Hello,

We fit out server rooms and need a power strip that hangs upright in the rear corner of a rack and takes no rack units. It feeds up to sixteen servers and shows how heavily the feed is loaded as the rack fills. We expect to buy 10,000 a year and can pay 90 euro each.

The feed is 230 V, 10 A in total, with its own breaker, so the strip need not switch or protect anything. It needs a C14 plug on at least 2.5 m of cord, and sixteen C13 outlets. Our server plugs have grips 33 x 22 mm. A plug should need 10 to 50 N to pull out, and the feed cord must stand a 60 N pull and move no more than 2 mm.

Show the total current in figures at least 12 mm high, with a warning at levels we set. Report it over Ethernet (RJ45) and over our older RS-232 leads (RJ12). Outlets must stay live if the meter fails, and one failed internal supply must not lose the reading.

Our racks have two keyholes, 933.45 mm apart, in sheet up to 2 mm thick: entry 13 mm, slot 6.5 mm. Hanging and removal must need no tools. Some racks use brackets instead, each with four 8-32 screws on a 25.4 mm square, one at each end of the back. Two optional cord trays go on the front. Each serves eight outlets and has four M3 screws outside them, on a 22 x 371.5 mm rectangle. Fitters use whatever screw length is at hand, and it must never reach the wiring.

There is room for 65 mm of width, 55 mm in front of the keyhole sheet without plugs, and 1400 mm of height including the cord's fixing. Keep it under 3.5 kg with its cord. The cords hang on it with up to 100 N. Air is dry, 0 to 40 °C. We need IP20, IEC 62368-1, and at most 0.1 ohm from earth pin to case.

Regards

---

**What the rack and the cords ask for**

The strip passes on 10 A at 230 V, which is 2300 VA. It hangs by its back with 100 N of cords on its front. With some 30 N of its own weight the keyholes carry about 130 N. Hole tolerances may put all of that on one of them, so one hanger alone must hold it. Each outlet is pushed and pulled with up to 50 N.

The outlets, plugs, jacks, keyholes, brackets and trays are fixed by their neighbours. The free choices are the layout, the case, the way 10 A reaches 48 contacts, and the meter.

**One column of outlets, in two banks**

Two columns would shorten the strip. A C13 outlet with its walls is 32.8 mm wide, so two abreast need 64.4 mm even with a shared wall, and 1.2 mm of steel on each side takes them past the 65 mm limit. Turned by 90 degrees they would fit, but line and neutral would then lie behind each other along the strip, and a straight conductor would meet both. The keyholes demand a body about a metre long anyway, so a short strip gains nothing.

One column with the outlets across the strip puts earth, line and neutral on three straight lines, 7 mm apart. Within a pair the outlets are 24.2 mm apart, which leaves 2.2 mm between 22 mm plug grips.

Each tray needs its screws beyond its own eight outlets, so the column has a gap in the middle in any case. The control panel goes there, with four pairs below and four above. A single run with the panel at one end would save three link wires, but would need conductors of about 650 mm at this pitch. The two banks use one 320 mm rail six times. The feed, the current sensor and the supplies sit above the upper bank, next to the cord entry.

**A shallow channel and a deep lid**

An extruded aluminium tube would be lighter. Its wiring would have to be drawn in blind, and its openings machined one after another, which works against the 90 euro. Two folded sheets open the whole length for assembly.

The front channel carries the outlets, the boards and their wiring. Its flanges are only 18 mm deep, so the wiring behind the outlets can be reached and inspected from the sides. The rear cover has 38 mm sides that lap 11.5 mm over the flanges, with 0.25 mm a side for two coats of powder. Ten countersunk M3 screws hold it.

Both are 1.2 mm galvanised steel and weigh about 2.4 kg together. At 1.5 mm they would gain a quarter, 0.6 kg, and take the strip past 3.5 kg. At 10,000 a year a progressive die for 1.24 m parts does not pay. Turret punching and a press brake do, and they ask for one bend radius, corner reliefs and openings clear of the bends.

**Sixteen outlets without forty-eight wires**

Bought snap-in outlets would need 48 wired joints per strip. That labour decides against them. Instead, eight moulded bodies of two outlets each snap into the face, and sprung clips reach their chambers on common rails. Only nine wired push-on terminals remain. The tooling is shared by 80,000 bodies a year.

The rails are 4 x 0.8 mm copper: 10 A / 3.2 mm² = 3.1 A/mm². Beside the small hole in each end tab it rises to 10 / (3.4 x 0.8) = 3.7 A/mm², over a very short length inside the terminal. Rails lie 3 mm apart, but their wider tabs only 2.2 mm, so every tab gets a sleeved terminal. Three of the twelve only shroud unused tabs.

Body and cap are flame-retardant polycarbonate. The cap snaps on from behind, backs the rails against the push of a plug and, end to end with its neighbours, covers the live metal from behind.

**Gripping a plug**

Each clip is 0.7 mm phosphor bronze with a 0.57 mm throat. A 2 mm blade moves each leaf by 0.72 mm. A rigidly held leaf 13 mm long and 5.4 mm wide would press with 3EId/L³ = 16.7 N; as the foot also yields, I estimate 12.7 to 14.3 N, still to be tested. At 14.3 N the root sees 14.3 x 13 / 0.441 = 422 MPa, which hard spring strip still bears. Six leaves at 13.5 N and a friction of 0.3 hold the plug with 24 N.

Greased blades decide the thickness. At a friction near 0.18 the plug still holds with 6 x 13.5 x 0.18 = 14.6 N, where 0.6 mm strip would give only about 9 N, against the 10 N asked. The chambers are 6 mm wide to clear the spread leaves, which leaves 1 mm walls between them.

**Measuring without touching the mains**

A shunt would put the electronics at mains potential, next to an Ethernet port. A ring-core transformer only needs the line core passed through its 5 mm eye, and at 1000:1 gives 10 mA at full load. Power runs from cord to rails through wires, terminals and the supply board's tracks, with no switch or fuse, so a dead meter leaves the outlets live.

The supply board is to carry two isolated 5 V supplies, each with its own fuse; the program draws only the board and its transformer. The controller board, behind the panel, holds a bought two-digit display with 14 mm figures, three load lamps, both jacks and two tact switches. One switch has a moulded button, the other is a reset behind a 1.6 mm pinhole.

The controller stands on clinched standoffs, whose holes the polyester overlay hides. The supply board sits behind bare painted face, so its posts are stud-welded and leave no hole.

**Hanging it up**

Two turned steel pegs are screwed to the cover. A 6.3 mm neck enters the 6.5 mm slot, and the 12 mm head passes the 13 mm entry. With 130 N at the far end of the 2.5 mm neck, its root sees 325 Nmm / 19.2 mm³ = 17 MPa.

Threads for pegs, brackets and trays are closed clinch nuts, so an overlong screw bottoms in the nut and never reaches the wiring.

**Order of assembly**

1. Weld and clinch the hardware into both sheets, then powder coat them with earth points and threads masked.
2. Snap in the strain relief with its cord, and fit the earth lugs.
3. Snap in the outlet bodies from the front.
4. Weld eight clips to each rail, tin plate it and push on its terminals. Push the rails home from behind and snap on the caps.
5. Screw in the tested boards, thread the line core through the transformer, connect and tie the wiring, and inspect it.
6. Connect the cover's earth bond, close the case, and fit pegs and overlay.
7. Test earth and insulation, then calibrate.

**Check against the brief**

- Width: 56.3 mm over the screw heads, against 65. Met.
- Depth: 2 mm peg base + 44.5 mm case + 2 mm outlet rim = 48.5 mm, against 55. Met.
- Height: 1254.6 mm with the strain relief, against 1400. Met.
- Mass: the specified 3.06 kg is a target. Parts, cord and wires add up to about 3.3 kg, against 3.5, before the supply board's own components. To be weighed.
- Outlets: sixteen, with room for the 22 mm grips. Met; the C13 gauge is to be tried on mouldings.
- Plug withdrawal, 10 to 50 N: about 24 N dry and 14.6 N with greased blades, to be tested.
- 50 N on an outlet: not shown yet. The body's barbs must hold it on the pull and the cap's latches on the push; both are to be tested on mouldings in coated sheet.
- Cord: 3.05 m, against 2.5. Met. The 60 N pull and 2 mm movement are to be tested. Upward, that pull can lift the strip off its keyholes. Missed.
- Figures: 14 mm high, against 12. Met.
- Warning levels, Ethernet and RS-232: the lamps and jacks are in place, but the controller's circuit is still to be designed and drawn; to be tested with the firmware.
- Outlets live without the meter: the path has no switch or fuse; to be tested with the finished supply board. Reading with one supply failed: to be tested.
- Keyholes: pegs 933.45 mm apart, with a 2.5 mm neck for 2 mm sheet; no tools. Met.
- Brackets: four 8-32 nuts on a 25.4 mm square at each end of the back. Met.
- Trays: four M3 nuts on 22 x 371.5 mm round each bank. Met.
- Overlong screws: all these nuts are closed at the inner end. Met.
- 130 N on one peg: 17 MPa in the neck; the clinch nut's hold in the sheet is to be tested.
- 0 to 40 °C: an estimated 5 W inside leaves through 0.25 m² of case, a rise of 2 to 3 K at 8 W/m²K. To be tested.
- IP20: the end reliefs are 3 mm and the blade slots 2.7 x 5.1 mm, against a 12.5 mm probe. Met.
- Earth path: the cord's core takes 0.0172 x 3.05 / 1.5 = 0.035 ohm of the 0.1 allowed. The joints, and the rest of IEC 62368-1, are to be tested.
- 90 euro: not costed; parts, labour and tooling must be priced at 10,000 a year before release. Folded sheet, shared rails, one outlet body and bought electronics parts serve it.

I accept two more weak spots. An outlet body can move about 0.3 mm outward before its barbs lock. The strip cannot be exchanged under load, so the servers must first move to another feed.

A third I do not accept. Only weight keeps the strip in its keyholes, and a 60 N upward pull on the feed cord beats its own 30 N, so it could drop on someone. Before release the cover needs a catch that works without tools. Still to be worked out are how it locks into a keyhole, as the brief doesn't give the slot's length, and how a hand frees it behind a strip with some 4 mm of room at each side. Its hold against that pull is to be tested, and it adds a little to the mass. The model doesn't yet have this catch.

design.py (build123d, millimetres) builds the pieces and their assembly, and ends with product, the parts list, where each made piece names the folder of its shop programs. Its other words: bodies: what moves as one, the first standing still; joins: how the copies of a body hold; joints: a tree, each at 0 in the pose drawn; stops: copies that meet at the end of a range; cables: drawn only; order: each copy with the way it comes from, and how far; show: about six seconds of the product at work; stands: false if it is held, hung or bolted down; mounted: what a wall, door or bench holds; in_place: wound, tied or threaded where it sits; carries: the load of its use; yearly: how many are made in a year; spec: the ratings, loads, sizes and flows of such a product; tools: tool points with their payload. Part 1 of 2:

FILE: design.py
"""Vertical (zero U) metered rack PDU: 230 V, 10 A, sixteen C13 outlets."""
from math import cos, radians, sin

from build123d import *


# Case: x runs across the face, y back from it, z up from the lower end
LENGTH, WIDTH, DEPTH = 1244.6, 55.9, 44.5
SHEET, BEND_R = 1.2, 1.2
CORNER = BEND_R + SHEET
LAP_GAP, RELIEF = 0.25, 0.6  # the gap holds two coats of powder
FACE_W = WIDTH - 2 * (SHEET + LAP_GAP)
SEAM = 6.5
FLANGE = 18  # flanges and ears under the cover
END_GAP = 0.8  # from ear to flange and to the back, so that the slits in the ends stay under 1
END_W, END_DEPTH = FACE_W - 2 * SHEET - RELIEF, DEPTH - SHEET - END_GAP
EAR_Y, EAR_START = 34, FLANGE + END_GAP
FLANGE_SCREWS = [(12, z) for z in (381.5, 591, 961)]  # y, z; the left side mirrors the right
EAR_SCREWS = [(EAR_Y, z) for z in (11, LENGTH - 11)]
CASE_THREAD, COLLAR_H = 3, 1.1  # tapped collars, drawn inward from flanges and ears
CASE_HEAD, CASE_SCREW_L = (5.5, 1.65), 5  # ISO 7046 M3
SINK_D, SINK_HOLE = 5.9, 4.2
HEAD_PROUD = CASE_HEAD[1] - (SINK_D - CASE_THREAD) / 2  # a coined countersink takes only three quarters of the sheet
TRAY_NUTS = [(x, z) for z in (26, 397.5, 537.5, 909) for x in (-11, 11)]
CLINCH_HOLE = 4.2
STUD_D, FACE_STUD = 4, (17, 379.5)
END_STUD, COVER_STUD = (16, 32), (17, 280)  # earth studs in the top wall and the cover
WASHER_T, LUG_T, NUT_T = 0.8, 0.8, 3.2
CORD_D, CORD_Y = 9, 22
BUSH_D, BUSH_H = 17.5, 10
BUSH_HOLE, BUSH_FLATS, BUSH_GRIP = 15.9, 14, 1.6  # standard 5/8 in double-D hole, for panels to 1.6
PEGS = [(0, 128.5 + n * 21 * 44.45) for n in (0, 1)]  # 21 rack units apart
PEG_BASE, PEG_NECK, PEG_HEAD = (16, 2), (6.3, 2.5), (12, 3)  # diameter, length; for keyhole slots from 6.5 wide
PEG_H, PEG_BORE, PEG_SINK, PEG_EDGE = PEG_BASE[1] + PEG_NECK[1] + PEG_HEAD[1], 4.3, 9, 0.4
BRACKET_HOLES = [(x, z) for e in (19, 44.4) for z in (e, LENGTH - e) for x in (-12.7, 12.7)]  # for rack brackets
TRAY_THREAD, PEG_THREAD, BRACKET_THREAD = (3, 0.5), (4, 0.7), (4.17, 0.794)  # M3, M4 and 8-32 UNC
BLIND_HOLE, CLINCH_SHANK = 5.4, 0.9  # closed nuts keep an overlong screw from the wiring
FACE_NUT, REAR_NUT = (CLINCH_HOLE, (6.3, 1.5), (3.9, 9.6), 5.3), (BLIND_HOLE, (8, 2.3), (5.2, 11.2), 7.1)  # shank, body, closed end, thread depth

# Outlets: z points out of the face. IEC 60320 C13 core 23 x 15.8 x 18, blades 14 apart, earth 4 off
PAIR_X, PAIR_PITCH, BANKS = 4, 83.8, (723.7, 213.7)
PAIR_STEPS = [(n - 1.5) * PAIR_PITCH for n in range(4)]
PAIRS = [(PAIR_X, bank + step) for bank in BANKS for step in PAIR_STEPS]
OUTLET_YS = (-12.1, 12.1)
POLES = {"line": (-7, 2), "earth": (0, -2), "neutral": (7, 2)}
CORE, CORE_H = (23, 15.8, 4.7, 2), 18  # width, height, key chamfer, corner radius
GROOVE = (30.4, 22.4, 6.4, 3.5)
WALL, FLOOR, DRAFT, ROOT_R = 1.2, 1.6, 0.6, 0.4
SHELL = (GROOVE[0] + 2 * WALL, GROOVE[1] + 2 * WALL, 7.1, GROOVE[3] + WALL)
RIM, RIM_H = (34.5, 51.5), 2
PAIR_PLAY, FOOT = 0.5, (WALL, 8, 3)  # the body sits on the lower edge of its cut-out, with a foot at each side
PAIR_CUTOUT = (SHELL[0] + PAIR_PLAY, 2 * OUTLET_YS[1] + SHELL[1] + PAIR_PLAY)
BACK = RIM_H - CORE_H - FLOOR
BLADE_SLOT, CHAMBER = (2.4, 4.8), (6, 6.4)
SNAP_YS = [y + 1.2 for y in OUTLET_YS]  # tongues and cap latches
TONGUE_W, TONGUE_TIP, TONGUE_ROOT, SLIT, BARB = 6, -1.1, -10.2, 1.2, 1
BARB_STEP = (0.4, 0.5)  # out, back: it takes the coated sheet and centres the body, with the tongue clear of the plug's shroud
BARB_RAMP = 0.2  # beyond the step, flat enough to lock on the sheet when a plug is pulled
LATCH_W, LATCH_Z, LATCH_H, LATCH_PLAY = 4, -13.6, 2.2, 0.1
CAP, CAP_Z, CAP_T = (36.6, PAIR_PITCH - 0.6), -22, 2  # end to end, the caps cover the rails and their terminals
TROUGH, RIB_L, BARRIER_H = 21, 45, 3.4  # between the cap's side walls; ribs behind the rails and barriers between them
TIE_SLOT, TIE_X, RIBBON_TIE_Y, TERMINAL_TIE_Y = (1.5, 3), 12.3, 31, 37  # slots for cable ties, from TIE_X outward
LEG_X, LEG_T, HOOK = 16.3, 1.2, 0.6  # inner face and thickness of the cap's legs

# Conductors
CLIP_T, CLIP_R, CLIP_W, CLIP_BASE = 0.7, 1.2, 5.4, 5.9  # the throat is 0.57; a blade of 2 loads each leaf with 13 to 14 N
LEAF, LEAF_LEAN, FLARE, FLARE_LEAN = 13, 9, 2, 30
WELD_LUG, LUG_NECK = (3.6, 3.4), (1.5, 0.6)  # one at each end of the clip's foot, clear of the spring
RAIL_L, RAIL_W, RAIL_T = 320, 4, 0.8
RAIL_Z = BACK - CLIP_T - RAIL_T  # the lugs lie between the rail and the body's back
TAB_W, TAB_L, TAB_TIP, TAB_HOLE, TAB_HOLE_IN = 4.8, 7, 0.9, 1.4, 3.4  # IEC 61210 tab 4.8 x 0.8
RECEPTACLE, RECEPTACLE_L, RECEPTACLE_GRIP, LUG_L = (6.5, 4), 21, 8.5, 15  # the sleeve reaches past the tab's shoulders
RECEPTACLE_Z = RAIL_Z + (RAIL_T - RECEPTACLE[1]) / 2
RIBBON_D, TIE_W, TIE_T = 4.5, 2.5, 1
PLUG_H, PLUG_L = 22, 55  # slim enough for outlets side by side

# Control panel: x, y about its middle
PANEL_Z = 468
OVERLAY, OVERLAY_T = (48, 124, 1.5), 0.25  # its clear windows are cut through
DISPLAY_AT, DISPLAY, WINDOW = (2.3, 30.5), (25, 19, 8), (22, 18)
DIGIT_PITCH, SEGMENT_PITCH, SEGMENT = 11, 6.4, (5, 1.2)
BUTTON_AT, BUTTON_D, BUTTON_H, STROKE = (3, 10), 11.5, 1, 0.3  # a cap on a tact switch, with flange and socket
RESET_AT, PINHOLE = (-12, 49), 1.6
RJ45_AT, RJ45 = (10, -10), (16.2, 14.2)
RJ12_AT, RJ12, RJ12_PROUD = (-9.5, -8), (13.6, 17.2), 1.5
LAMP, LAMP_PITCH, ROUND_LAMP_D, ROUND_PITCH = (2, 3), 2.6, 3, 4.2
LOAD_LAMPS = [(17.6 + n * LAMP_PITCH, 56.3) for n in (-1, 0, 1)]
DISPLAY_LAMP = (16.5, DISPLAY_AT[1])
NET_LAMPS = [(3.3, -21 - n * ROUND_PITCH) for n in (0, 1)]
PLAY, LAMP_PLAY = 0.4, 1.2  # the lamps end under the overlay, in wider windows of the steel
LAMP_SLOTS = [  # in the overlay: centre, width, height
    (LOAD_LAMPS[1], LAMP[0] + 2 * LAMP_PITCH + PLAY, LAMP[1] + PLAY), (DISPLAY_LAMP, LAMP[0] + PLAY, LAMP[1] + PLAY)]
JACK_SLOTS = [(RJ45_AT, RJ45[0] + PLAY, RJ45[1] + PLAY), (RJ12_AT, RJ12[0] + PLAY, RJ12[1] + PLAY)]
PANEL_SLOTS = LAMP_SLOTS + JACK_SLOTS
PANEL_HOLES = [(BUTTON_AT, BUTTON_D + 0.6), (RESET_AT, PINHOLE)]

# Boards
BOARD_T, BOARD_HOLE, STANDOFF, PIN_D, PIN_HOLE, PIN_L = 1.6, 3.2, 16, 0.5, 1, 3
CONTROL = (48, 128)
CONTROL_POSTS = [(-18, 58), (-18, 8), (18, 8), (-18, -56), (18, -56)]
SUPPLY, SUPPLY_Z = (46, 180), 1065  # its parts face the rear, so its x runs against the product's
SUPPLY_POSTS = [(x, y) for x in (-18, 18) for y in (45, -84)]
POST_D, POST_L, POST_DEPTH = 5, 10, 6  # tapped weld studs, which leave no mark on the face
SWITCH_H, SWITCH_BODY, STEM_D, STEM_GRIP = 14, 3.6, 3.5, 3
FLANGE_GAP = 0.6  # between the button's flange and the sheet, so that tolerances never hold the switch down
SOCKET = (23, 2.5, 7)
CT_AT, CT, CT_EYE, CT_BORE = (0, 80), (18.4, 10, 20), 10.8, 5
INLET_AT, OUTLET_AT, TERMINAL_PITCH = (-3, 54), (-3, 36), 7.5
SUPPLY_HEADER, CONTROL_HEADER = (5, -82), (-18, 30)
LAMP_PINS = [(0, -1.27), (0, 1.27)]
ROUND_LAMP_PINS = [(-1.27, 0), (1.27, 0)]
DISPLAY_ROWS = 15.24
SOCKET_PINS = [(n * 2.54, 0) for n in range(-4, 5)]
DISPLAY_PINS = [(side * x, -side * DISPLAY_ROWS / 2) for side in (1, -1) for x, _ in SOCKET_PINS]
SWITCH_PINS = [(x, y) for y in (2.25, -2.25) for x in (-3.25, 3.25)]
RJ45_PINS = [  # signals, shield and the jack's two lamps
    *[((n - 3.5) * 1.27, 2.54 + n % 2 * 2.54) for n in range(8)], (-7.75, -0.76), (7.75, -0.76), *[(x, -6.5) for x in (-6.6, -4.06, 4.06, 6.6)]]
RJ12_PINS = [((n - 2.5) * 1.27, 2.54 + n % 2 * 2.54) for n in range(6)]
RJ45_POSTS, RJ12_POSTS = ([(side * span / 2, -3.81) for side in (-1, 1)] for span in (11.43, 10.16))
CT_PINS = [(-5.9, 0), (5.9, 0)]
JACK_POSTS = [(x + dx, y + dy) for (x, y), posts in ((RJ45_AT, RJ45_POSTS), (RJ12_AT, RJ12_POSTS)) for dx, dy in posts]
CONTROL_LEADS = [
    (DISPLAY_AT, DISPLAY_PINS), (RJ45_AT, RJ45_PINS), (RJ12_AT, RJ12_PINS), (BUTTON_AT, SWITCH_PINS), (RESET_AT, SWITCH_PINS),
    *[(at, LAMP_PINS) for at in (*LOAD_LAMPS, DISPLAY_LAMP)], *[(at, ROUND_LAMP_PINS) for at in NET_LAMPS]]

UP = (Align.CENTER, Align.CENTER, Align.MIN)
DOWN = (Align.CENTER, Align.CENTER, Align.MAX)
CUT = Mode.SUBTRACT
FACE = Plane.XZ
PANEL = Plane(FACE.location * Pos(0, PANEL_Z))
FACE_HOLES = [  # centre, diameter
    (FACE_STUD, STUD_D), *[(at, CLINCH_HOLE) for at in TRAY_NUTS],
    *[((x, PANEL_Z + y), CLINCH_HOLE) for x, y in CONTROL_POSTS], *[((x, PANEL_Z + y), d) for (x, y), d in PANEL_HOLES]]
COVER_HOLES = [(COVER_STUD, STUD_D), *[(at, BLIND_HOLE) for at in PEGS + BRACKET_HOLES]]
FACE_WINDOWS = [  # centre, width, height
    *[((x, z + PAIR_PLAY / 2), *PAIR_CUTOUT) for x, z in PAIRS],
    *[((x, PANEL_Z + y), w + PLAY, h + PLAY) for (x, y), w, h in (*JACK_SLOTS, (DISPLAY_AT, DISPLAY[0] + 1, DISPLAY[1] + 1))],
    *[((x, PANEL_Z + y), w + LAMP_PLAY, h + LAMP_PLAY) for (x, y), w, h in (
        *LAMP_SLOTS, ((NET_LAMPS[0][0], NET_LAMPS[0][1] - ROUND_PITCH / 2), ROUND_LAMP_D + PLAY, ROUND_LAMP_D + ROUND_PITCH + PLAY))]]


def channel(width, depth):
    """Section of a folded U: its web lies on the x axis, its legs point to +y."""
    with BuildSketch() as section:
        with Locations((0, depth)):
            RectangleRounded(width, 2 * depth, CORNER)
            RectangleRounded(width - 2 * SHEET, 2 * (depth - SHEET), BEND_R, mode=CUT)
        Rectangle(width, depth, align=(Align.CENTER, Align.MIN), mode=Mode.INTERSECT)
    return section.sketch


def keyed(width, height, key, radius):
    """IEC 60320 outline: two round corners, and two chamfers on the earth side."""
    with BuildSketch() as outline:
        Rectangle(width, height)
        chamfer(outline.vertices().group_by(Axis.Y)[0], key)
        fillet(outline.vertices().group_by(Axis.Y)[-1], radius)
        fillet(outline.vertices().filter_by_position(Axis.Y, -height, key - height / 2), radius / 2)
    return outline.sketch


def drafted(section, height):
    """Prisms along z that narrow away from their section."""
    prisms = [(Solid.extrude(face, (0, 0, height)), Plane(face.center(), z_dir=(0, 0, height))) for face in section.faces()]
    return [prism.draft(prism.faces() - prism.faces().filter_by(Plane.XY), root, DRAFT) for prism, root in prisms]


def side_places(width, screws):
    """Screw places on both sides of the case, with z pointing outward."""
    return [Pos(side * width / 2, y, z) * Rot(0, side * 90, 0) for side in (1, -1) for y, z in screws]


def leads(pins, d=PIN_D):
    with Locations(pins):
        Cylinder(d / 2, PIN_L, align=DOWN)


def make_front_channel():
    notch = CORNER + RELIEF - (FACE_W - END_W) / 2
    with BuildPart() as front:
        extrude(channel(FACE_W, FLANGE), LENGTH, dir=(0, 0, 1))
        with Locations((0, 0, 0), (0, 0, LENGTH)):
            Box(FACE_W - 2 * SHEET, 2 * DEPTH, 2 * CORNER, mode=CUT)
        with BuildSketch(Plane((0, 0, LENGTH / 2), x_dir=(0, 0, -1), z_dir=(1, 0, 0))):  # end walls
            add(channel(LENGTH, END_DEPTH))
            Rectangle(LENGTH - 2 * CORNER, 2 * DEPTH, mode=CUT)
        extrude(amount=END_W / 2, both=True)
        with Locations([(x * FACE_W / 2, 0, z) for x in (-1, 1) for z in (0, LENGTH)]):  # bend reliefs
            Box(*[2 * (CORNER + RELIEF)] * 3, mode=CUT)
        with Locations([(x * (END_W - notch) / 2, EAR_START - SHEET, z) for x in (-1, 1) for z in (0, LENGTH)]):
            Box(notch, DEPTH, 2 * CORNER, align=(Align.CENTER, Align.MIN, Align.CENTER), mode=CUT)
        with BuildSketch(Plane((0, EAR_START, 0), (1, 0, 0), (0, -1, 0)), Plane((0, EAR_START, LENGTH), (1, 0, 0), (0, 1, 0))):  # ears
            add(channel(FACE_W, FLANGE))
        extrude(amount=END_DEPTH - EAR_START, dir=(0, 1, 0))
        with BuildSketch(FACE):
            for at, d in FACE_HOLES:
                with Locations(at):
                    Circle(d / 2)
            for at, w, h in FACE_WINDOWS:
                with Locations(at):
                    Rectangle(w, h)
        extrude(amount=-SHEET, mode=CUT)
        with BuildSketch(Plane.XY.offset(LENGTH)):
            with Locations((0, CORD_Y)):  # double-D hole for the strain relief
                Circle(BUSH_HOLE / 2)
                Rectangle(BUSH_FLATS, BUSH_HOLE, mode=Mode.INTERSECT)
            with Locations(END_STUD):
                Circle(STUD_D / 2)
        extrude(amount=-SHEET, mode=CUT)
        with Locations(side_places(FACE_W, FLANGE_SCREWS + EAR_SCREWS)):
            Cylinder((CASE_THREAD + SHEET) / 2, SHEET + COLLAR_H, align=DOWN)
            Cylinder(CASE_THREAD / 2, SHEET + COLLAR_H, align=DOWN, mode=CUT)
    return front.part


def make_rear_cover():
    with BuildPart() as cover:
        extrude(Pos(0, DEPTH) * Rot(0, 0, 180) * channel(WIDTH, DEPTH - SEAM), LENGTH, dir=(0, 0, 1))
        with Locations(side_places(WIDTH, FLANGE_SCREWS + EAR_SCREWS)):
            CounterSinkHole(SINK_HOLE / 2, SINK_D / 2, SHEET, 90)
        with BuildSketch(FACE.offset(-DEPTH)):
            for at, d in COVER_HOLES:
                with Locations(at):
                    Circle(d / 2)
        extrude(amount=SHEET, mode=CUT)
    return cover.part


def outlet_grooves():
    """The room for the shrouds of two plugs."""
    with BuildPart() as grooves:
        for y in OUTLET_YS:
            add(drafted(Pos(0, y, RIM_H) * keyed(*GROOVE), -CORE_H))
            add(drafted(Pos(0, y, RIM_H - CORE_H) * keyed(*CORE), CORE_H), mode=CUT)
        fillet(grooves.edges().group_by(Axis.Z)[0], ROOT_R)
    return grooves.part


def make_outlet_body():
    side = SHELL[0] / 2
    blades = [(x, y + dy) for y in OUTLET_YS for x, dy in POLES.values()]
    with BuildPart() as body:
        with BuildSketch():
            RectangleRounded(*RIM, 0.8)
        extrude(amount=RIM_H, taper=1)
        for y in OUTLET_YS:
            add(drafted(Pos(0, y) * keyed(*SHELL), BACK))
        with Locations([(way * (side - WALL / 2 - 0.2), OUTLET_YS[0] - SHELL[1] / 2) for way in (1, -1)]):
            Box(*FOOT, align=(Align.CENTER, Align.MIN, Align.MAX))
        add(outlet_grooves(), mode=CUT)
        with BuildSketch(mode=Mode.PRIVATE) as hollows:  # contact chambers, and coring beside them
            with Locations(blades):
                RectangleRounded(*CHAMBER, ROOT_R)
            with Locations([(0, y + 4.3) for y in OUTLET_YS]):
                RectangleRounded(CHAMBER[0], 3.8, 2 * ROOT_R)
            with Locations([(x, y - 4) for y in OUTLET_YS for x in (-6.1, 6.1)]):
                RectangleRounded(3.6, 3.2, 2 * ROOT_R)
        add(drafted(Pos(0, 0, BACK) * hollows.sketch, CORE_H), mode=CUT)
        with BuildSketch(Plane.XY.offset(BACK)):  # the walls between the chambers go on as barriers between the rails
            with GridLocations(POLES["neutral"][0], 0, 2, 1):
                Rectangle(POLES["neutral"][0] - CHAMBER[0], RIB_L)
        extrude(amount=-BARRIER_H, taper=DRAFT)
        with BuildSketch(Plane.XY.offset(RIM_H)):
            with Locations(blades):
                Rectangle(BLADE_SLOT[0] + 0.3, BLADE_SLOT[1] + 0.3)
        extrude(amount=-FLOOR, taper=5, mode=CUT)
        with BuildSketch(Plane.YZ) as slits:  # snap tongues, and windows for the cap's latches
            with Locations([(y, 0) for y in SNAP_YS]):
                Rectangle(TONGUE_W + 2 * SLIT, -TONGUE_ROOT, align=(Align.CENTER, Align.MAX))
                with Locations((0, TONGUE_ROOT)):
                    Rectangle(TONGUE_W, TONGUE_TIP - TONGUE_ROOT, align=(Align.CENTER, Align.MIN), mode=CUT)
                with Locations((0, LATCH_Z)):
                    Rectangle(LATCH_W + PLAY, LATCH_H, align=(Align.CENTER, Align.MIN))
            fillet(slits.vertices().filter_by(lambda v: abs(v.Y - TONGUE_ROOT) < 0.1), ROOT_R)
        windows = extrude(amount=2, mode=Mode.PRIVATE).solids()
        add([Pos(x) * window for x in (side - 1.8, -side - 0.2) for window in windows], mode=CUT)
        with BuildSketch(*[Plane.XZ.offset(-y) for y in SNAP_YS]):
            ledge = TONGUE_TIP - BARB_STEP[1]
            crest = ledge - BARB_RAMP
            Polygon((side - 0.5, TONGUE_TIP), (side - 0.5, crest - 5), (side + BARB, crest - 0.6), (side + BARB, crest),
                    (side + BARB_STEP[0], ledge), (side + BARB_STEP[0] / 2, TONGUE_TIP), align=None)
            mirror(about=Plane.YZ)
        extrude(amount=TONGUE_W / 2, both=True)
    return body.part


def latch_windows():
    """Openings in the cap, through which the mould forms its latches."""
    with BuildPart() as windows:
        with BuildSketch(Plane.XY.offset(CAP_Z - CAP_T)):
            with Locations([(side * (LEG_X - 1), y) for side in (-1, 1) for y in SNAP_YS]):
                Rectangle(2.5, LATCH_W + PLAY)
        extrude(amount=LATCH_Z + LATCH_PLAY - CAP_Z + CAP_T, taper=DRAFT)
    return windows.part

def make_outlet_cap():
    tip = LATCH_Z + LATCH_H - 0.2
    with BuildPart() as cap:
        with BuildSketch(Plane.XY.offset(CAP_Z)):
            RectangleRounded(*CAP, 1.5)
        extrude(amount=-CAP_T)
        with BuildSketch(Plane.XY.offset(CAP_Z)):  # side walls
            with GridLocations(TROUGH + WALL, 0, 2, 1):
                Rectangle(WALL, CAP[1] - 1)
        extrude(amount=BACK - CAP_Z, taper=1)
        with BuildSketch(Plane.XY.offset(CAP_Z)):  # ribs that back the rails
            with Locations([(x, 0) for x, _ in POLES.values()]):
                Rectangle(WALL, RIB_L)
        extrude(amount=RAIL_Z - CAP_Z, taper=1)
        with BuildSketch(Plane.XY.offset(CAP_Z)):  # ribs that back the receptacles
            with GridLocations(0, 2 * TERMINAL_TIE_Y, 1, 2):
                Rectangle(TROUGH + WALL, WALL)
        extrude(amount=RECEPTACLE_Z - CAP_Z, taper=1)
        with BuildSketch(Plane.XY.offset(CAP_Z)):  # legs
            with Locations([(side * (LEG_X + LEG_T / 2), y) for side in (-1, 1) for y in SNAP_YS]):
                Rectangle(LEG_T, LATCH_W + 3)
        extrude(amount=tip - CAP_Z, taper=DRAFT)
        plate = cap.faces().filter_by(Plane.XY).filter_by_position(Axis.Z, CAP_Z - 0.1, CAP_Z + 0.1).sort_by(lambda f: f.bounding_box().diagonal)[-1]
        fillet(cap.edges().filter_by_position(Axis.Z, CAP_Z - 0.1, CAP_Z + 0.1) - plate.outer_wire().edges(), ROOT_R)
        with BuildSketch(*[Plane.XZ.offset(-y) for y in SNAP_YS]):
            Polygon((LEG_X + 0.3, LATCH_Z), (LEG_X + 0.3, tip), (LEG_X - HOOK, LATCH_Z + LATCH_PLAY + 0.5), (LEG_X - HOOK, LATCH_Z), align=None)
            mirror(about=Plane.YZ)
        extrude(amount=LATCH_W / 2, both=True)
        add(latch_windows(), mode=CUT)
        with BuildSketch(Plane.XY.offset(CAP_Z)):
            for y in (RIBBON_TIE_Y, TERMINAL_TIE_Y):
                with GridLocations(2 * TIE_X + TIE_SLOT[0], 2 * y, 2, 2):
                    Rectangle(*TIE_SLOT)
        extrude(amount=-CAP_T, mode=CUT)
    return cap.part

def make_contact_clip():
    heel = Vector((CLIP_BASE - CLIP_T) / 2, CLIP_T / 2)
    throat = heel + Vector(-sin(radians(LEAF_LEAN)), cos(radians(LEAF_LEAN))) * LEAF
    tip = throat + Vector(sin(radians(FLARE_LEAN)), cos(radians(FLARE_LEAN))) * FLARE
    with BuildPart() as clip:
        with BuildSketch(Plane.XZ):
            with BuildLine():
                FilletPolyline(*[(-p.X, p.Y) for p in (tip, throat, heel)], heel, throat, tip, radius=CLIP_R + CLIP_T / 2)
            trace(line_width=CLIP_T)
        extrude(amount=CLIP_W / 2, both=True)
        with BuildSketch():
            Rectangle(LUG_NECK[0], CLIP_W + 2 * LUG_NECK[1])
            with GridLocations(0, CLIP_W + 2 * LUG_NECK[1] + WELD_LUG[1], 1, 2):
                Rectangle(*WELD_LUG)
        extrude(amount=CLIP_T)
    return clip.part


def make_rail():
    with BuildPart() as rail:
        with BuildSketch() as blank:
            Rectangle(RAIL_W, RAIL_L)
            with GridLocations(0, RAIL_L - TAB_L, 1, 2):
                Rectangle(TAB_W, TAB_L)
            chamfer(blank.vertices().filter_by(lambda v: abs(v.Y) > RAIL_L / 2 - 1), TAB_TIP)
            with GridLocations(0, RAIL_L - 2 * TAB_HOLE_IN, 1, 2):
                Circle(TAB_HOLE / 2, mode=CUT)
        extrude(amount=RAIL_T)
    return rail.part


def make_button():
    """z = 0 is the front of the face. The socket grips the switch's stem; the flange behind the sheet keeps it captive."""
    seat, flange, roof = SWITCH_H - STANDOFF, -SHEET - FLANGE_GAP, BUTTON_H - FLOOR
    with BuildPart() as button:
        with BuildSketch(Plane.XY.offset(flange)):
            Circle(BUTTON_D / 2)
        extrude(amount=BUTTON_H - flange, taper=1)
        fillet(button.edges().sort_by(Axis.Z)[-1], 0.6)
        with Locations((0, 0, flange)):
            Cylinder(BUTTON_D / 2 + WALL, WALL, align=DOWN)
        with BuildSketch(Plane.XY.offset(flange - WALL)):
            Circle(BUTTON_D / 2 - WALL)
        extrude(amount=roof - flange + WALL, taper=1, mode=CUT)
        with BuildSketch(Plane.XY.offset(seat - STEM_GRIP)):
            Circle(STEM_D / 2 + 1)
        extrude(amount=roof - seat + STEM_GRIP, taper=-DRAFT)
        with Locations((0, 0, seat)):
            Cylinder((STEM_D - 0.05) / 2, STEM_GRIP, align=DOWN, mode=CUT)
            Cylinder(STEM_D / 2 - ROOT_R, roof - seat, align=UP, mode=CUT)
        fillet(button.edges().filter_by_position(Axis.Z, roof - 0.1, roof + 0.1), ROOT_R)
    return button.part


def make_overlay():
    with BuildPart() as overlay:
        with BuildSketch():
            RectangleRounded(*OVERLAY)
            for at, w, h in (*PANEL_SLOTS, (DISPLAY_AT, *WINDOW)):
                with Locations(at):
                    Rectangle(w, h, mode=CUT)
            for at, d in (*PANEL_HOLES, *[(at, ROUND_LAMP_D + PLAY) for at in NET_LAMPS]):
                with Locations(at):
                    Circle(d / 2, mode=CUT)
        extrude(amount=OVERLAY_T)
    return overlay.part


def make_peg():
    with BuildPart() as peg:
        z = 0
        for d, length in (PEG_BASE, PEG_NECK, PEG_HEAD):
            with Locations((0, 0, z)):
                Cylinder(d / 2, length, align=UP)
            z += length
        rims = peg.edges().filter_by(GeomType.CIRCLE).filter_by(lambda e: e.radius > PEG_NECK[0] / 2 + 1 and e.center().Z > 0)
        chamfer(rims, PEG_EDGE)
        with Locations((0, 0, PEG_H)):
            CounterSinkHole(PEG_BORE / 2, PEG_SINK / 2, PEG_H, 90)
    return peg.part


def bare_board(size, posts, parts):
    with BuildPart() as board:
        with BuildSketch():
            Rectangle(*size)
            with Locations(posts):
                Circle(BOARD_HOLE / 2, mode=CUT)
            with Locations([(x + dx, y + dy) for (x, y), pins in parts for dx, dy in pins]):
                Circle(PIN_HOLE / 2, mode=CUT)
        extrude(amount=BOARD_T)
    return board.part


def make_controller_board():
    return bare_board(CONTROL, CONTROL_POSTS + JACK_POSTS, CONTROL_LEADS)


def make_supply_board():
    return bare_board(SUPPLY, SUPPLY_POSTS, [(CT_AT, CT_PINS)])


# Bought parts; those on a board stand on z = 0
def make_display():
    with BuildPart() as display:
        Box(*DISPLAY, align=UP)
        with BuildSketch(Plane.XY.offset(DISPLAY[2])):
            with GridLocations(DIGIT_PITCH, 0, 2, 1):
                with GridLocations(0, SEGMENT_PITCH, 1, 3):
                    SlotOverall(*SEGMENT)
                with GridLocations(SEGMENT_PITCH, SEGMENT_PITCH, 2, 2):
                    SlotOverall(*SEGMENT, rotation=90)
        extrude(amount=-0.3, mode=CUT)
        leads(DISPLAY_PINS)
    return display.part


def make_display_socket():
    with BuildPart() as socket:
        Box(*SOCKET, align=UP)
        with Locations([(x, y, SOCKET[2]) for x, y in SOCKET_PINS]):
            Cylinder(PIN_D / 2, SOCKET[2] - 1, align=DOWN, mode=CUT)
        leads(SOCKET_PINS)
    return socket.part


def modular_jack(size, face, mouth, top, pins, posts):
    """IEC 60603-7 jack, latch downward: slots 6.3 and 4.06 wide, the catch ends 2.4 behind the face."""
    with BuildPart() as jack:
        Box(*size, face, align=UP)
        for width, height, start, end in ((mouth, 6.8, 0, 8.7), (6.3, 8.5, 0, 8.7), (4.06, 10.8, 0, 2.4), (6.3, 10.8, 2.4, 11)):
            with Locations((0, top, face - start)):
                Box(width, height, end - start, align=(Align.CENTER, Align.MAX, Align.MAX), mode=CUT)
        leads(pins)
        leads(posts, BOARD_HOLE - 0.1)
    return jack.part


def make_network_jack():
    with BuildPart() as jack:
        add(modular_jack(RJ45, STANDOFF, 11.9, 4.8, RJ45_PINS, RJ45_POSTS))
        with Locations((-5.4, -4.8, STANDOFF), (5.4, -4.8, STANDOFF)):  # windows of its own lamps
            Box(3, 2, 0.2, align=DOWN, mode=CUT)
    return jack.part


def make_serial_jack():
    return modular_jack(RJ12, STANDOFF + RJ12_PROUD, 9.9, 4.6, RJ12_PINS, RJ12_POSTS)


def make_lamp():
    with BuildPart() as lamp:
        Box(*LAMP, STANDOFF - PLAY, align=UP)
        leads(LAMP_PINS)
    return lamp.part


def make_round_lamp():
    with BuildPart() as lamp:
        Cylinder(ROUND_LAMP_D / 2, STANDOFF - PLAY, align=UP)
        Cylinder(2, STANDOFF - 4, align=UP)  # spacer
        leads(ROUND_LAMP_PINS)
    return lamp.part


def make_switch():
    with BuildPart() as switch:
        Box(6, 6, SWITCH_BODY, align=UP)
        with Locations((0, 0, SWITCH_BODY)):
            Cylinder(1.8, 1.5 + STROKE, align=DOWN, mode=CUT)
        with Locations([(x, y, 1) for x, y in SWITCH_PINS]):
            Box(0.7, 0.7, 2, align=Align.CENTER)
        leads(SWITCH_PINS)
    return switch.part


def make_plunger():
    with BuildPart() as plunger:
        with Locations((0, 0, SWITCH_H)):
            Cylinder(STEM_D / 2, SWITCH_H - SWITCH_BODY + 1.5, align=DOWN)
    return plunger.part


def make_current_transformer():
    with BuildPart() as sensor:
        Box(*CT, align=UP)
        fillet(sensor.edges().filter_by(Axis.Y).group_by(Axis.Z)[-1], 9)
        with Locations((0, 0, CT_EYE)):
            Cylinder(CT_BORE / 2, CT[1], rotation=(90, 0, 0), mode=CUT)
        leads(CT_PINS)
    return sensor.part


def make_receptacle():
    """Its mouth lies at y = 0, round the middle plane of the tab."""
    with BuildPart() as receptacle:
        with BuildSketch(Plane.XZ):
            RectangleRounded(*RECEPTACLE, 1)
        extrude(amount=-RECEPTACLE_L)
        Box(TAB_W, 2 * RECEPTACLE_GRIP, RAIL_T, mode=CUT)
    return receptacle.part


def make_ring_lug():
    with BuildPart() as lug:
        with BuildSketch():
            Circle(4)
            Rectangle(4, 9, align=(Align.CENTER, Align.MIN))
            Circle(2.15, mode=CUT)
        extrude(amount=LUG_T)
        with BuildSketch(Plane((0, LUG_L, 2), (1, 0, 0), (0, -1, 0))):
            Circle(2)
        extrude(amount=7)
    return lug.part


def make_toothed_washer():
    with BuildPart() as washer:
        with BuildSketch():
            Circle(4)
            Circle(2.15, mode=CUT)
            with PolarLocations(4, 10):
                Rectangle(1.6, 0.8, mode=CUT)
        extrude(amount=WASHER_T)
    return washer.part


def make_earth_nut():
    with BuildPart() as nut:
        with BuildSketch():
            RegularPolygon(3.5, 6, major_radius=False)
            Circle(2, mode=CUT)
        extrude(amount=NUT_T)
    return nut.part


def make_earth_stud():
    with BuildPart() as stud:
        Cylinder(STUD_D / 2, 12, align=UP)
        chamfer(stud.edges().sort_by(Axis.Z)[-1], 0.45)
    return stud.part


def make_blind_nut(d, shank, body, end, depth):
    with BuildPart() as nut:
        for across, height in (body, end):
            Cylinder(across / 2, height, align=UP)
        Cylinder(shank / 2, CLINCH_SHANK, align=DOWN)
        with Locations((0, 0, -CLINCH_SHANK)):
            Cylinder(d / 2, depth, align=UP, mode=CUT)
    return nut.part


def make_standoff():
    with BuildPart() as standoff:
        Cylinder(CLINCH_HOLE / 2, STANDOFF, align=UP)
        Hole(1.5)
    return standoff.part


def make_weld_post():
    with BuildPart() as post:
        Cylinder(POST_D / 2, POST_L, align=UP)
        Cylinder(POST_D / 2 + 0.75, 1, align=UP)
        with Locations((0, 0, POST_L)):
            Hole(1.5, POST_DEPTH)
    return post.part


def make_tie(width, height):
    """A closed cable tie round what lies from z = 0 back to -height, with its head at the rear."""
    with BuildPart() as tie:
        with BuildSketch(Plane.XZ):
            with Locations((0, -height / 2)):
                RectangleRounded(width + 2 * TIE_T, height + 2 * TIE_T, TIE_T)
                Rectangle(width, height, mode=CUT)
        extrude(amount=TIE_W / 2, both=True)
        with Locations((0, 0, -height)):
            Box(4.5, 4.5, 3.5, align=DOWN)
    return tie.part


def make_board_screw():
    with BuildPart() as screw:
        Cylinder(2.8, 2.4, align=UP)
        fillet(screw.edges().sort_by(Axis.Z)[-1], 1.2)
        Cylinder(1.5, 6, align=DOWN)
        with Locations(Pos(0, 0, 2.4), Pos(0, 0, 2.4) * Rot(0, 0, 90)):
            Box(3, 0.7, 1.4, align=DOWN, mode=CUT)
    return screw.part


def make_case_screw():
    head_d, head_h = CASE_HEAD
    with BuildPart() as screw:
        Cylinder(head_d / 2, head_h, align=DOWN)
        chamfer(screw.edges().sort_by(Axis.Z)[0], (head_d - CASE_THREAD) / 2)
        Cylinder(CASE_THREAD / 2, CASE_SCREW_L, align=DOWN)
        with BuildSketch(Plane.XZ, Plane.YZ):  # cross recess
            Polygon((-1.6, 0), (-0.5, -1.9), (0.5, -1.9), (1.6, 0), align=None)
        extrude(amount=0.3, both=True, mode=CUT)
    return screw.part


def make_peg_screw():
    with BuildPart() as screw:
        Cone(2, PEG_SINK / 2, 2.5, align=DOWN)
        Cylinder(2, 12, align=DOWN)
        with BuildSketch():
            RegularPolygon(1.25, 6, major_radius=False)
        extrude(amount=-2, mode=CUT)
    return screw.part


def make_strain_relief():
    with BuildPart() as bush:
        Cylinder(BUSH_D / 2, BUSH_H, align=UP)
        fillet(bush.edges().sort_by(Axis.Z)[-1], 1.5)
        with BuildSketch(Plane.XZ):  # neck and barb
            neck = BUSH_HOLE / 2 - 0.05
            Polygon((0, 0), (0, -8), (neck - 0.8, -8), (neck + 0.6, -BUSH_GRIP - 0.6), (neck + 0.6, -BUSH_GRIP), (neck, -BUSH_GRIP), (neck, 0), align=None)
        revolve(axis=Axis.Z)
        with GridLocations(BUSH_FLATS + 1.9, 0, 2, 1):
            Box(2, 20, 8, align=DOWN, mode=CUT)
        Hole(CORD_D / 2)
    return bush.part


def make_plug():
    """IEC 60320 C14: recess 24.25 x 16.3, blades 2 x 4, earth 3 longer. The cord leaves toward -z."""
    with BuildPart() as plug:
        extrude(keyed(29.6, 21.6, 6.3, 3.4), 17.5, dir=(0, 0, 1))
        extrude(keyed(24.25, 16.3, 4.6, 2), 17.5, dir=(0, 0, 1), mode=CUT)
        with BuildSketch():
            RectangleRounded(33, PLUG_H, 4)
        extrude(amount=-30)
        chamfer(plug.faces().sort_by(Axis.Z)[0].edges(), 3.5)
        with Locations((0, 0, -PLUG_L)):
            Cone(6, 8, PLUG_L - 30, align=UP)
        for pole, at in POLES.items():
            with Locations(at):
                Box(2, 4, 15 if pole == "earth" else 12, align=UP)
    return plug.part


# Places
def inside(x, z, y):
    """Behind the face, with z pointing to the rear and y upward."""
    return Pos(x, y, z) * Rot(0, 0, 180) * FACE.location


def on_face(x, z, out=0):
    return FACE.location * Pos(x, z, out)


def on_control(at):
    return PANEL.location * Pos(*at, -STANDOFF)


def on_supply(at, height=0):
    return inside(0, SUPPLY_Z, SHEET + POST_L + BOARD_T) * Pos(*at, height)


RAILS = [(PAIR_X + x, bank, dy) for bank in BANKS for x, dy in POLES.values()]
RAIL_Y = -RAIL_Z - RAIL_T / 2
TAB_REACH = RAIL_L / 2 - RECEPTACLE_GRIP
TABS = [(PAIR_X + x, bank, way) for bank in BANKS for way in (1, -1) for x, _ in POLES.values()]  # the lowest three receptacles only shroud spare tabs
RIBBON_X, RIBBON_Y = PAIR_X - (CAP[0] - RIBBON_D) / 2, CAP_T - CAP_Z + RIBBON_D / 2  # on the backs of the upper caps
RIBBON_TIES = [PAIRS[0][1] - RIBBON_TIE_Y, *[z + RIBBON_TIE_Y for _, z in PAIRS[:4]]]
TERMINAL_TIES = [PAIRS[n][1] + way * TERMINAL_TIE_Y for n, way in ((3, 1), (0, -1), (7, 1))]  # they strap the wired receptacles to the caps
STUDS = [Pos(*END_STUD, LENGTH) * Rot(180, 0, 0), inside(*FACE_STUD, 0), on_face(*COVER_STUD, -DEPTH)]
LUGS = [place * Pos(0, 0, SHEET + WASHER_T) for place in STUDS]
LUGS.append(LUGS[0] * Pos(0, 0, LUG_T + NUT_T + WASHER_T) * Rot(0, 0, 100))  # the cord's own nut lies under this lug
PLUG_AT = Pos(-62, 265, PLUG_H / 2) * Rot(0, 0, 14) * Rot(-90, 0, 0)

if __name__ == "__main__":
    body, cap, clip, rail = make_outlet_body(), make_outlet_cap(), make_contact_clip(), make_rail()
    lamp, round_lamp, switch, plunger = make_lamp(), make_round_lamp(), make_switch(), make_plunger()
    peg, receptacle, lug, washer = make_peg(), make_receptacle(), make_ring_lug(), make_toothed_washer()
    stud, nut, standoff, post, socket = make_earth_stud(), make_earth_nut(), make_standoff(), make_weld_post(), make_display_socket()
    board_screw, case_screw, peg_screw = make_board_screw(), make_case_screw(), make_peg_screw()
    clinch_nut = make_blind_nut(TRAY_THREAD[0], *FACE_NUT)
    peg_nut, bracket_nut = make_blind_nut(PEG_THREAD[0], *REAR_NUT), make_blind_nut(BRACKET_THREAD[0], *REAR_NUT)
    ribbon_tie, terminal_tie = make_tie(RIBBON_D, CAP_T + RIBBON_D), make_tie(2 * TIE_X, RECEPTACLE_Z + RECEPTACLE[1] - CAP_Z + CAP_T)
    assembly = Compound(children=[
        Location() * make_front_channel(),  # Front channel-1
        Location() * make_rear_cover(),  # Rear cover-1
        *[place * Pos(0, 0, HEAD_PROUD) * case_screw for place in side_places(WIDTH, FLANGE_SCREWS + EAR_SCREWS)],  # Case screw
        *[inside(x, z, SHEET) * clinch_nut for x, z in TRAY_NUTS],  # Clinch nut
        *[on_face(x, z, SHEET - DEPTH) * bracket_nut for x, z in BRACKET_HOLES],  # Bracket nut
        *[on_face(x, z, SHEET - DEPTH) * peg_nut for x, z in PEGS],  # Peg nut
        *[inside(x, z, DEPTH) * peg for x, z in PEGS],  # Mounting peg
        *[inside(x, z, DEPTH + PEG_H) * peg_screw for x, z in PEGS],  # Peg screw
        *[on_face(x, z) * body for x, z in PAIRS],  # Outlet body
        *[on_face(x, z) * cap for x, z in PAIRS],  # Outlet cap
        *[on_face(x, z, RAIL_Z) * rail for x, z, _ in RAILS],  # Rail
        *[on_face(x, z + step + y + dy, RAIL_Z + RAIL_T) * clip for x, z, dy in RAILS for step in PAIR_STEPS for y in OUTLET_YS],  # Contact clip
        *[on_face(x, z + way * TAB_REACH, -RAIL_Y) * Rot(0, 0, 90 - 90 * way) * receptacle for x, z, way in TABS],  # Receptacle
        *[on_face(PAIR_X, z, RECEPTACLE_Z + RECEPTACLE[1]) * terminal_tie for z in TERMINAL_TIES],  # Terminal tie
        *[on_face(RIBBON_X, z, CAP_Z) * ribbon_tie for z in RIBBON_TIES],  # Ribbon tie
        *[place * stud for place in STUDS],  # Earth stud
        *[place * Pos(0, 0, -WASHER_T) * washer for place in LUGS],  # Toothed washer
        *[place * lug for place in LUGS],  # Earth lug
        *[place * Pos(0, 0, LUG_T) * nut for place in LUGS],  # Earth nut
        Pos(0, CORD_Y, LENGTH) * make_strain_relief(),  # Strain relief-1
        PLUG_AT * make_plug(),  # Plug-1
        *[on_supply(at, -BOARD_T - POST_L) * post for at in SUPPLY_POSTS],  # Weld post
        on_supply((0, 0), -BOARD_T) * make_supply_board(),  # Supply board-1
        on_supply(CT_AT) * make_current_transformer(),  # Current transformer-1
        *[on_supply(at) * board_screw for at in SUPPLY_POSTS],  # Board screw

        *[inside(x, PANEL_Z + y, 0) * standoff for x, y in CONTROL_POSTS],  # Standoff
        on_face(0, PANEL_Z, -STANDOFF - BOARD_T) * make_controller_board(),  # Controller board-1
        *[inside(x, PANEL_Z + y, STANDOFF + BOARD_T) * board_screw for x, y in CONTROL_POSTS],  # Board screw
        *[on_control(DISPLAY_AT) * Pos(0, side * DISPLAY_ROWS / 2) * socket for side in (1, -1)],  # Display socket
        on_control(DISPLAY_AT) * Pos(0, 0, SOCKET[2]) * make_display(),  # LED display-1
        on_control(RJ45_AT) * make_network_jack(),  # Network jack-1
        on_control(RJ12_AT) * make_serial_jack(),  # Serial jack-1
        on_control(LOAD_LAMPS[0]) * lamp,  # Overload LED-1
        on_control(LOAD_LAMPS[1]) * lamp,  # Warning LED-1
        on_control(LOAD_LAMPS[2]) * lamp,  # Normal LED-1
        on_control(DISPLAY_LAMP) * lamp,  # Power LED-1
        on_control(NET_LAMPS[0]) * round_lamp,  # Link LED-1
        on_control(NET_LAMPS[1]) * round_lamp,  # Status LED-1
        *[on_control(at) * switch for at in (BUTTON_AT, RESET_AT)],  # Tact switch
        *[on_control(at) * plunger for at in (BUTTON_AT, RESET_AT)],  # Switch plunger
        PANEL.location * Pos(*BUTTON_AT) * make_button(),  # Button-1
        PANEL.location * make_overlay(),  # Overlay-1
    ])


def copies(name, last, first=1):
    return [f"{name}-{n}" for n in range(first, last + 1)]


def put(names, way, travel=50):
    return {"put": names, "from": way, "travel": travel}


def wire(d, colour, *points):
    return {"d": d, "finish": f"{colour} plastic", "through": [["frame", list(at), list(way)] for at, way in points]}


def tab_end(n):
    x, z, way = TABS[n]
    return x, RAIL_Y, z + way * (TAB_REACH + RECEPTACLE_L)


def lug_end(n):
    return (LUGS[n] * Pos(0, LUG_L, 2)).position


def terminal(at, side, way):
    """Mouth of the line (side -1) or neutral (side 1) pole of a terminal block."""
    return on_supply((at[0] - side * TERMINAL_PITCH / 2, at[1] + way * 3), 4).position

RISE, FALL, FRONT, REAR, RIGHT, LEFT = (0, 0, 1), (0, 0, -1), (0, -1, 0), (0, 1, 0), (1, 0, 0), (-1, 0, 0)
BROWN, BLUE, EARTH = "#6b3d22", "#2457b8", "#8fb12a"
JACKET_END, WIRE_Y = (0, CORD_Y, LENGTH - 25), 33
AWAY = PLUG_AT.z_axis.direction
CABLES = [  # cord, its cores, feeds, links, the cover's earth bond and ribbon; only the bond goes to the cover
    wire(CORD_D, "#2b2b2d", (JACKET_END, RISE), ((0, CORD_Y, LENGTH + 110), RISE), ((-15, 82, LENGTH + 170), AWAY),
         ((-30, 142, LENGTH + 110), FALL), ((-30, 142, 80), FALL), ((PLUG_AT * Pos(0, 0, -PLUG_L)).position, AWAY)),
    wire(3.6, BROWN, (JACKET_END, FALL), ((-8, 26, 1188), FALL), (on_supply(CT_AT, CT_EYE).position + (0, 0, 8), FALL),
         (on_supply(CT_AT, CT_EYE).position - (0, 0, 6), FALL), (terminal(INLET_AT, -1, 1), FALL)),  # both live cores are sleeved
    wire(3.6, BLUE, (JACKET_END, FALL), ((10, 26, 1185), FALL), ((14, 22, SUPPLY_Z + CT_AT[1]), FALL), (terminal(INLET_AT, 1, 1), FALL)),
    wire(3, EARTH, (JACKET_END, FALL), ((2, 12, 1165), FRONT), ((4, 6, 1210), RISE), (lug_end(0), REAR)),
    wire(3, EARTH, (lug_end(3), LEFT), ((-20, 37, 1236), FALL), ((-20, 36, 1195), FALL), ((20, 38, 1130), FALL), ((20, 38, 985), FALL), (tab_end(1), FALL)),
    *[wire(3.6, colour, (terminal(OUTLET_AT, side, -1), FALL), ((x, WIRE_Y, SUPPLY_Z + 5), FALL), ((x, WIRE_Y, 985), FALL), (tab_end(n), FALL))
      for n, side, x, colour in ((0, -1, 16, BROWN), (2, 1, 20, BLUE))],  # double-insulated feeds, down the side away from the ribbon
    *[wire(3.6, colour, (tab_end(n), FALL), ((tab_end(n)[0], WIRE_Y, PANEL_Z + 55), FALL), ((tab_end(n)[0], WIRE_Y, PANEL_Z - 50), FALL),
           (tab_end(n + 3), FALL)) for n, colour in ((3, BROWN), (4, EARTH), (5, BLUE))],  # double-insulated links behind the controller
    wire(3, EARTH, (lug_end(1), RISE), ((20, 14, 401), REAR), ((20, 32, 385), FALL), ((-10, 36, 335), FALL), (lug_end(2), FALL)),
    wire(RIBBON_D, "grey", (on_supply(SUPPLY_HEADER, 9).position, REAR), ((RIBBON_X, RIBBON_Y + 2, 960), FALL),
         *[((RIBBON_X, RIBBON_Y, z), FALL) for z in reversed(RIBBON_TIES)], ((CONTROL_HEADER[0], WIRE_Y, PANEL_Z + 50), FALL),
         ((on_control(CONTROL_HEADER) * Pos(0, 0, -BOARD_T - 9)).position, FRONT)),
]

PAINT, MOULDED = "#454547 paint", "#404042 plastic"
STEEL = "galvanised steel DX51D"
LEDS = {"Overload LED": "#e07a2a", "Warning LED": "#e8d25a", "Normal LED": "#9cc84a", "Power LED": "#b8c4b0", "Link LED": "#8fd07a", "Status LED": "#ecd878"}
PANEL_PARTS = [*copies("Display socket", 2), "Network jack-1", "Serial jack-1", *[f"{name}-1" for name in LEDS]]
TACT = {"bought": "tact switch 6 x 6 x 14, 3.2 N, 50 mA", "material": "PA6", "finish": "black plastic", "grams": 0.3}
TIE = {"bought": "cable tie 2.5 x 100", "material": "PA6 V0", "finish": "white plastic"}


def blind_nut(name, d, pitch, depth):
    return {"bought": f"blind self-clinching nut {name}", "material": "steel", "finish": "zinc steel",
            "threads": [{"male": False, "d": d, "pitch": pitch, "from": [0, 0, -CLINCH_SHANK], "to": [0, 0, depth - CLINCH_SHANK]}]}


product = {
    "name": "Zero U metered rack PDU, 230 V 10 A, 16 x C13",
    "yearly": 10000,
    "pieces": {
        "Front channel": {"folder": "front_channel", "material": STEEL, "finish": PAINT},
        "Rear cover": {"folder": "rear_cover", "material": STEEL, "finish": PAINT},
        "Outlet body": {"folder": "outlet_body", "material": "PC V0", "finish": MOULDED},
        "Outlet cap": {"folder": "outlet_cap", "material": "PC V0", "finish": MOULDED},
        "Contact clip": {"folder": "contact_clip", "material": "phosphor bronze", "finish": "tin"},
        "Rail": {"folder": "rail", "material": "copper", "finish": "tin"},
        "Mounting peg": {"folder": "mounting_peg", "material": "free-cutting steel 11SMnPb30", "finish": "zinc steel"},
        "Button": {"folder": "button", "material": "ABS V0", "finish": "#a3abb5 plastic"},
        "Overlay": {"folder": "overlay", "material": "PET", "finish": "#58585a plastic"},
        "Supply board": {"folder": "supply_board", "material": "FR4", "finish": "green"},
        "Controller board": {"folder": "controller_board", "material": "FR4", "finish": "green"},
        "Case screw": {"bought": "countersunk cross-recess screw ISO 7046 M3 x 5 with locking patch", "material": "steel", "finish": "blackened steel",
                       "threads": [{"male": True, "d": CASE_THREAD, "pitch": 0.5, "from": [0, 0, -CASE_HEAD[1]], "to": [0, 0, -CASE_SCREW_L]}]},
        "Peg screw": {"bought": "ISO10642 M4x12 with locking patch"},
        "Board screw": {"bought": "ISO7045 M3x6 with locking patch"},
        "Clinch nut": blind_nut("M3", *TRAY_THREAD, FACE_NUT[-1]),
        "Peg nut": blind_nut("M4", *PEG_THREAD, REAR_NUT[-1]),
        "Bracket nut": blind_nut("8-32 UNC", *BRACKET_THREAD, REAR_NUT[-1]),
        "Weld post": {"bought": "tapped weld stud ISO 13918 IT M3, 5 x 10", "material": "steel", "finish": "copper",
                      "threads": [{"male": False, "d": 3, "pitch": 0.5, "from": [0, 0, POST_L], "to": [0, 0, POST_L - POST_DEPTH]}]},
        "Ribbon tie": TIE,
        "Terminal tie": {**TIE, "bought": "cable tie 2.5 x 140"},
        "Earth stud": {"bought": "STUD M4x12", "finish": PAINT},  # only its head is coated; the thread is bare zinc
        "Earth nut": {"bought": "ISO4032 M4"},
        "Toothed washer": {"bought": "toothed lock washer DIN 6797 A 4.3", "material": "steel", "finish": "zinc steel"},
        "Earth lug": {"bought": "crimp ring terminal M4 for 1.5 mm2", "material": "copper", "finish": "tin"},
        "Receptacle": {"bought": "push-on receptacle terminal 4.8 x 0.8, a spring clip, 16 A, insulated by a shrunk sleeve", "material": "brass",
                       "finish": "#4f86c6 plastic", "grams": 1},
        "Standoff": {"bought": f"STANDOFF M3x{STANDOFF}"},
        "Strain relief": {"bought": "snap-in strain relief bushing (grommet and cord clamp) for 9 mm cord", "material": "PA6 V0", "finish": "#2b2b2d plastic"},
        "Plug": {"bought": "IEC 60320 C14 mains plug 250 V 10 A with earth, moulded on 3.05 m of 3 x 1.5 mm2 cord", "material": "PVC",
                 "finish": "#2b2b2d plastic", "grams": 45},  # the plug alone; its cord is the first of the cables
        "Current transformer": {"bought": "ring-core current transformer 1000:1, 10 A, 5 mm eye", "material": "PBT-GF30 V0", "finish": "black plastic", "grams": 8},
        "LED display": {"bought": "two-digit seven-segment LED display 0.56 in, green", "material": "PC", "finish": "#d4d6d6 plastic", "grams": 4},
        "Display socket": {"bought": "socket strip 9 x 2.54, 7 high, with a spring clip for each pin", "material": "PBT-GF30 V0", "finish": "black plastic", "grams": 0.7},
        "Network jack": {"bought": "vertical RJ45 jack with magnetics, 10/100", "material": "PBT-GF30 V0", "finish": "#2e2e30 plastic", "grams": 5},
        "Serial jack": {"bought": "vertical RJ12 jack 6P6C", "material": "PBT-GF30 V0", "finish": "#2e2e30 plastic", "grams": 3},
        **{name: {"bought": "flat-top LED lamp on a spacer, 2 V 5 mA", "material": "PC", "finish": f"{colour} plastic", "grams": 0.2} for name, colour in LEDS.items()},
        "Tact switch": TACT,
        "Switch plunger": TACT,
    },
    "bodies": {"frame": ["Front channel-1"], "button": ["Switch plunger-1", "Button-1"], "reset": ["Switch plunger-2"]},
    "joins": [
        # Self-clinching parts: the sheet flows into an undercut and round a knurl as they are pressed, before the coat
        *[[name, "Front channel-1", "press"] for name in copies("Clinch nut", 8) + copies("Earth stud", 2) + copies("Standoff", 5)],
        *[[name, "Rear cover-1", "press"] for name in ["Earth stud-3"] + copies("Peg nut", 2) + copies("Bracket nut", 8)],
        *[[name, "Front channel-1", "weld"] for name in copies("Weld post", 4)],  # capacitor-discharge stud welds, before the coat
        *[[name, "Front channel-1", "snap"] for name in copies("Outlet body", 8) + ["Strain relief-1"]],
        *[[f"Outlet cap-{n}", f"Outlet body-{n}", "snap"] for n in range(1, 9)],
        *[[f"Contact clip-{n + 1}", f"Rail-{n // 8 + 1}", "weld"] for n in range(48)],  # a resistance spot weld on each lug, in a nest that spaces the clips
        # The receptacles' rolled edges spring onto the tabs, and a dimple drops into each tab's hole
        *[[f"Receptacle-{n + 1}", f"Rail-{rail_no}", "clamp"] for n, rail_no in enumerate((1, 2, 3, 1, 2, 3, 4, 5, 6, 4, 5, 6))],
        *[[name, "Controller board-1", "solder"] for name in PANEL_PARTS + copies("Tact switch", 2)],
        ["Current transformer-1", "Supply board-1", "solder"],
        *[["LED display-1", name, "clamp"] for name in copies("Display socket", 2)],
        ["Button-1", "Switch plunger-1", "press"],
        *[[f"Ribbon tie-{n}", f"Outlet cap-{cap_no}", "tie"] for n, cap_no in enumerate((1, 1, 2, 3, 4), 1)],
        *[[f"Terminal tie-{n}", f"Outlet cap-{cap_no}", "tie"] for n, cap_no in enumerate((4, 1, 8), 1)],
        ["Overlay-1", "Front channel-1", "glue"],  # self-adhesive
    ],
    "joints": [{"name": name, "type": "slide", "on": "frame", "moves": moves, "at": on_control(at).position, "axis": REAR, "range": [0, STROKE]}
               for name, moves, at in (("press", "button", BUTTON_AT), ("reset", "reset", RESET_AT))],  # each switch's own dome returns it
    "stops": [{"joint": "press", "at": STROKE, "between": ["Switch plunger-1", "Tact switch-1"]},
              {"joint": "reset", "at": STROKE, "between": ["Switch plunger-2", "Tact switch-2"]}],
    "cables": CABLES,
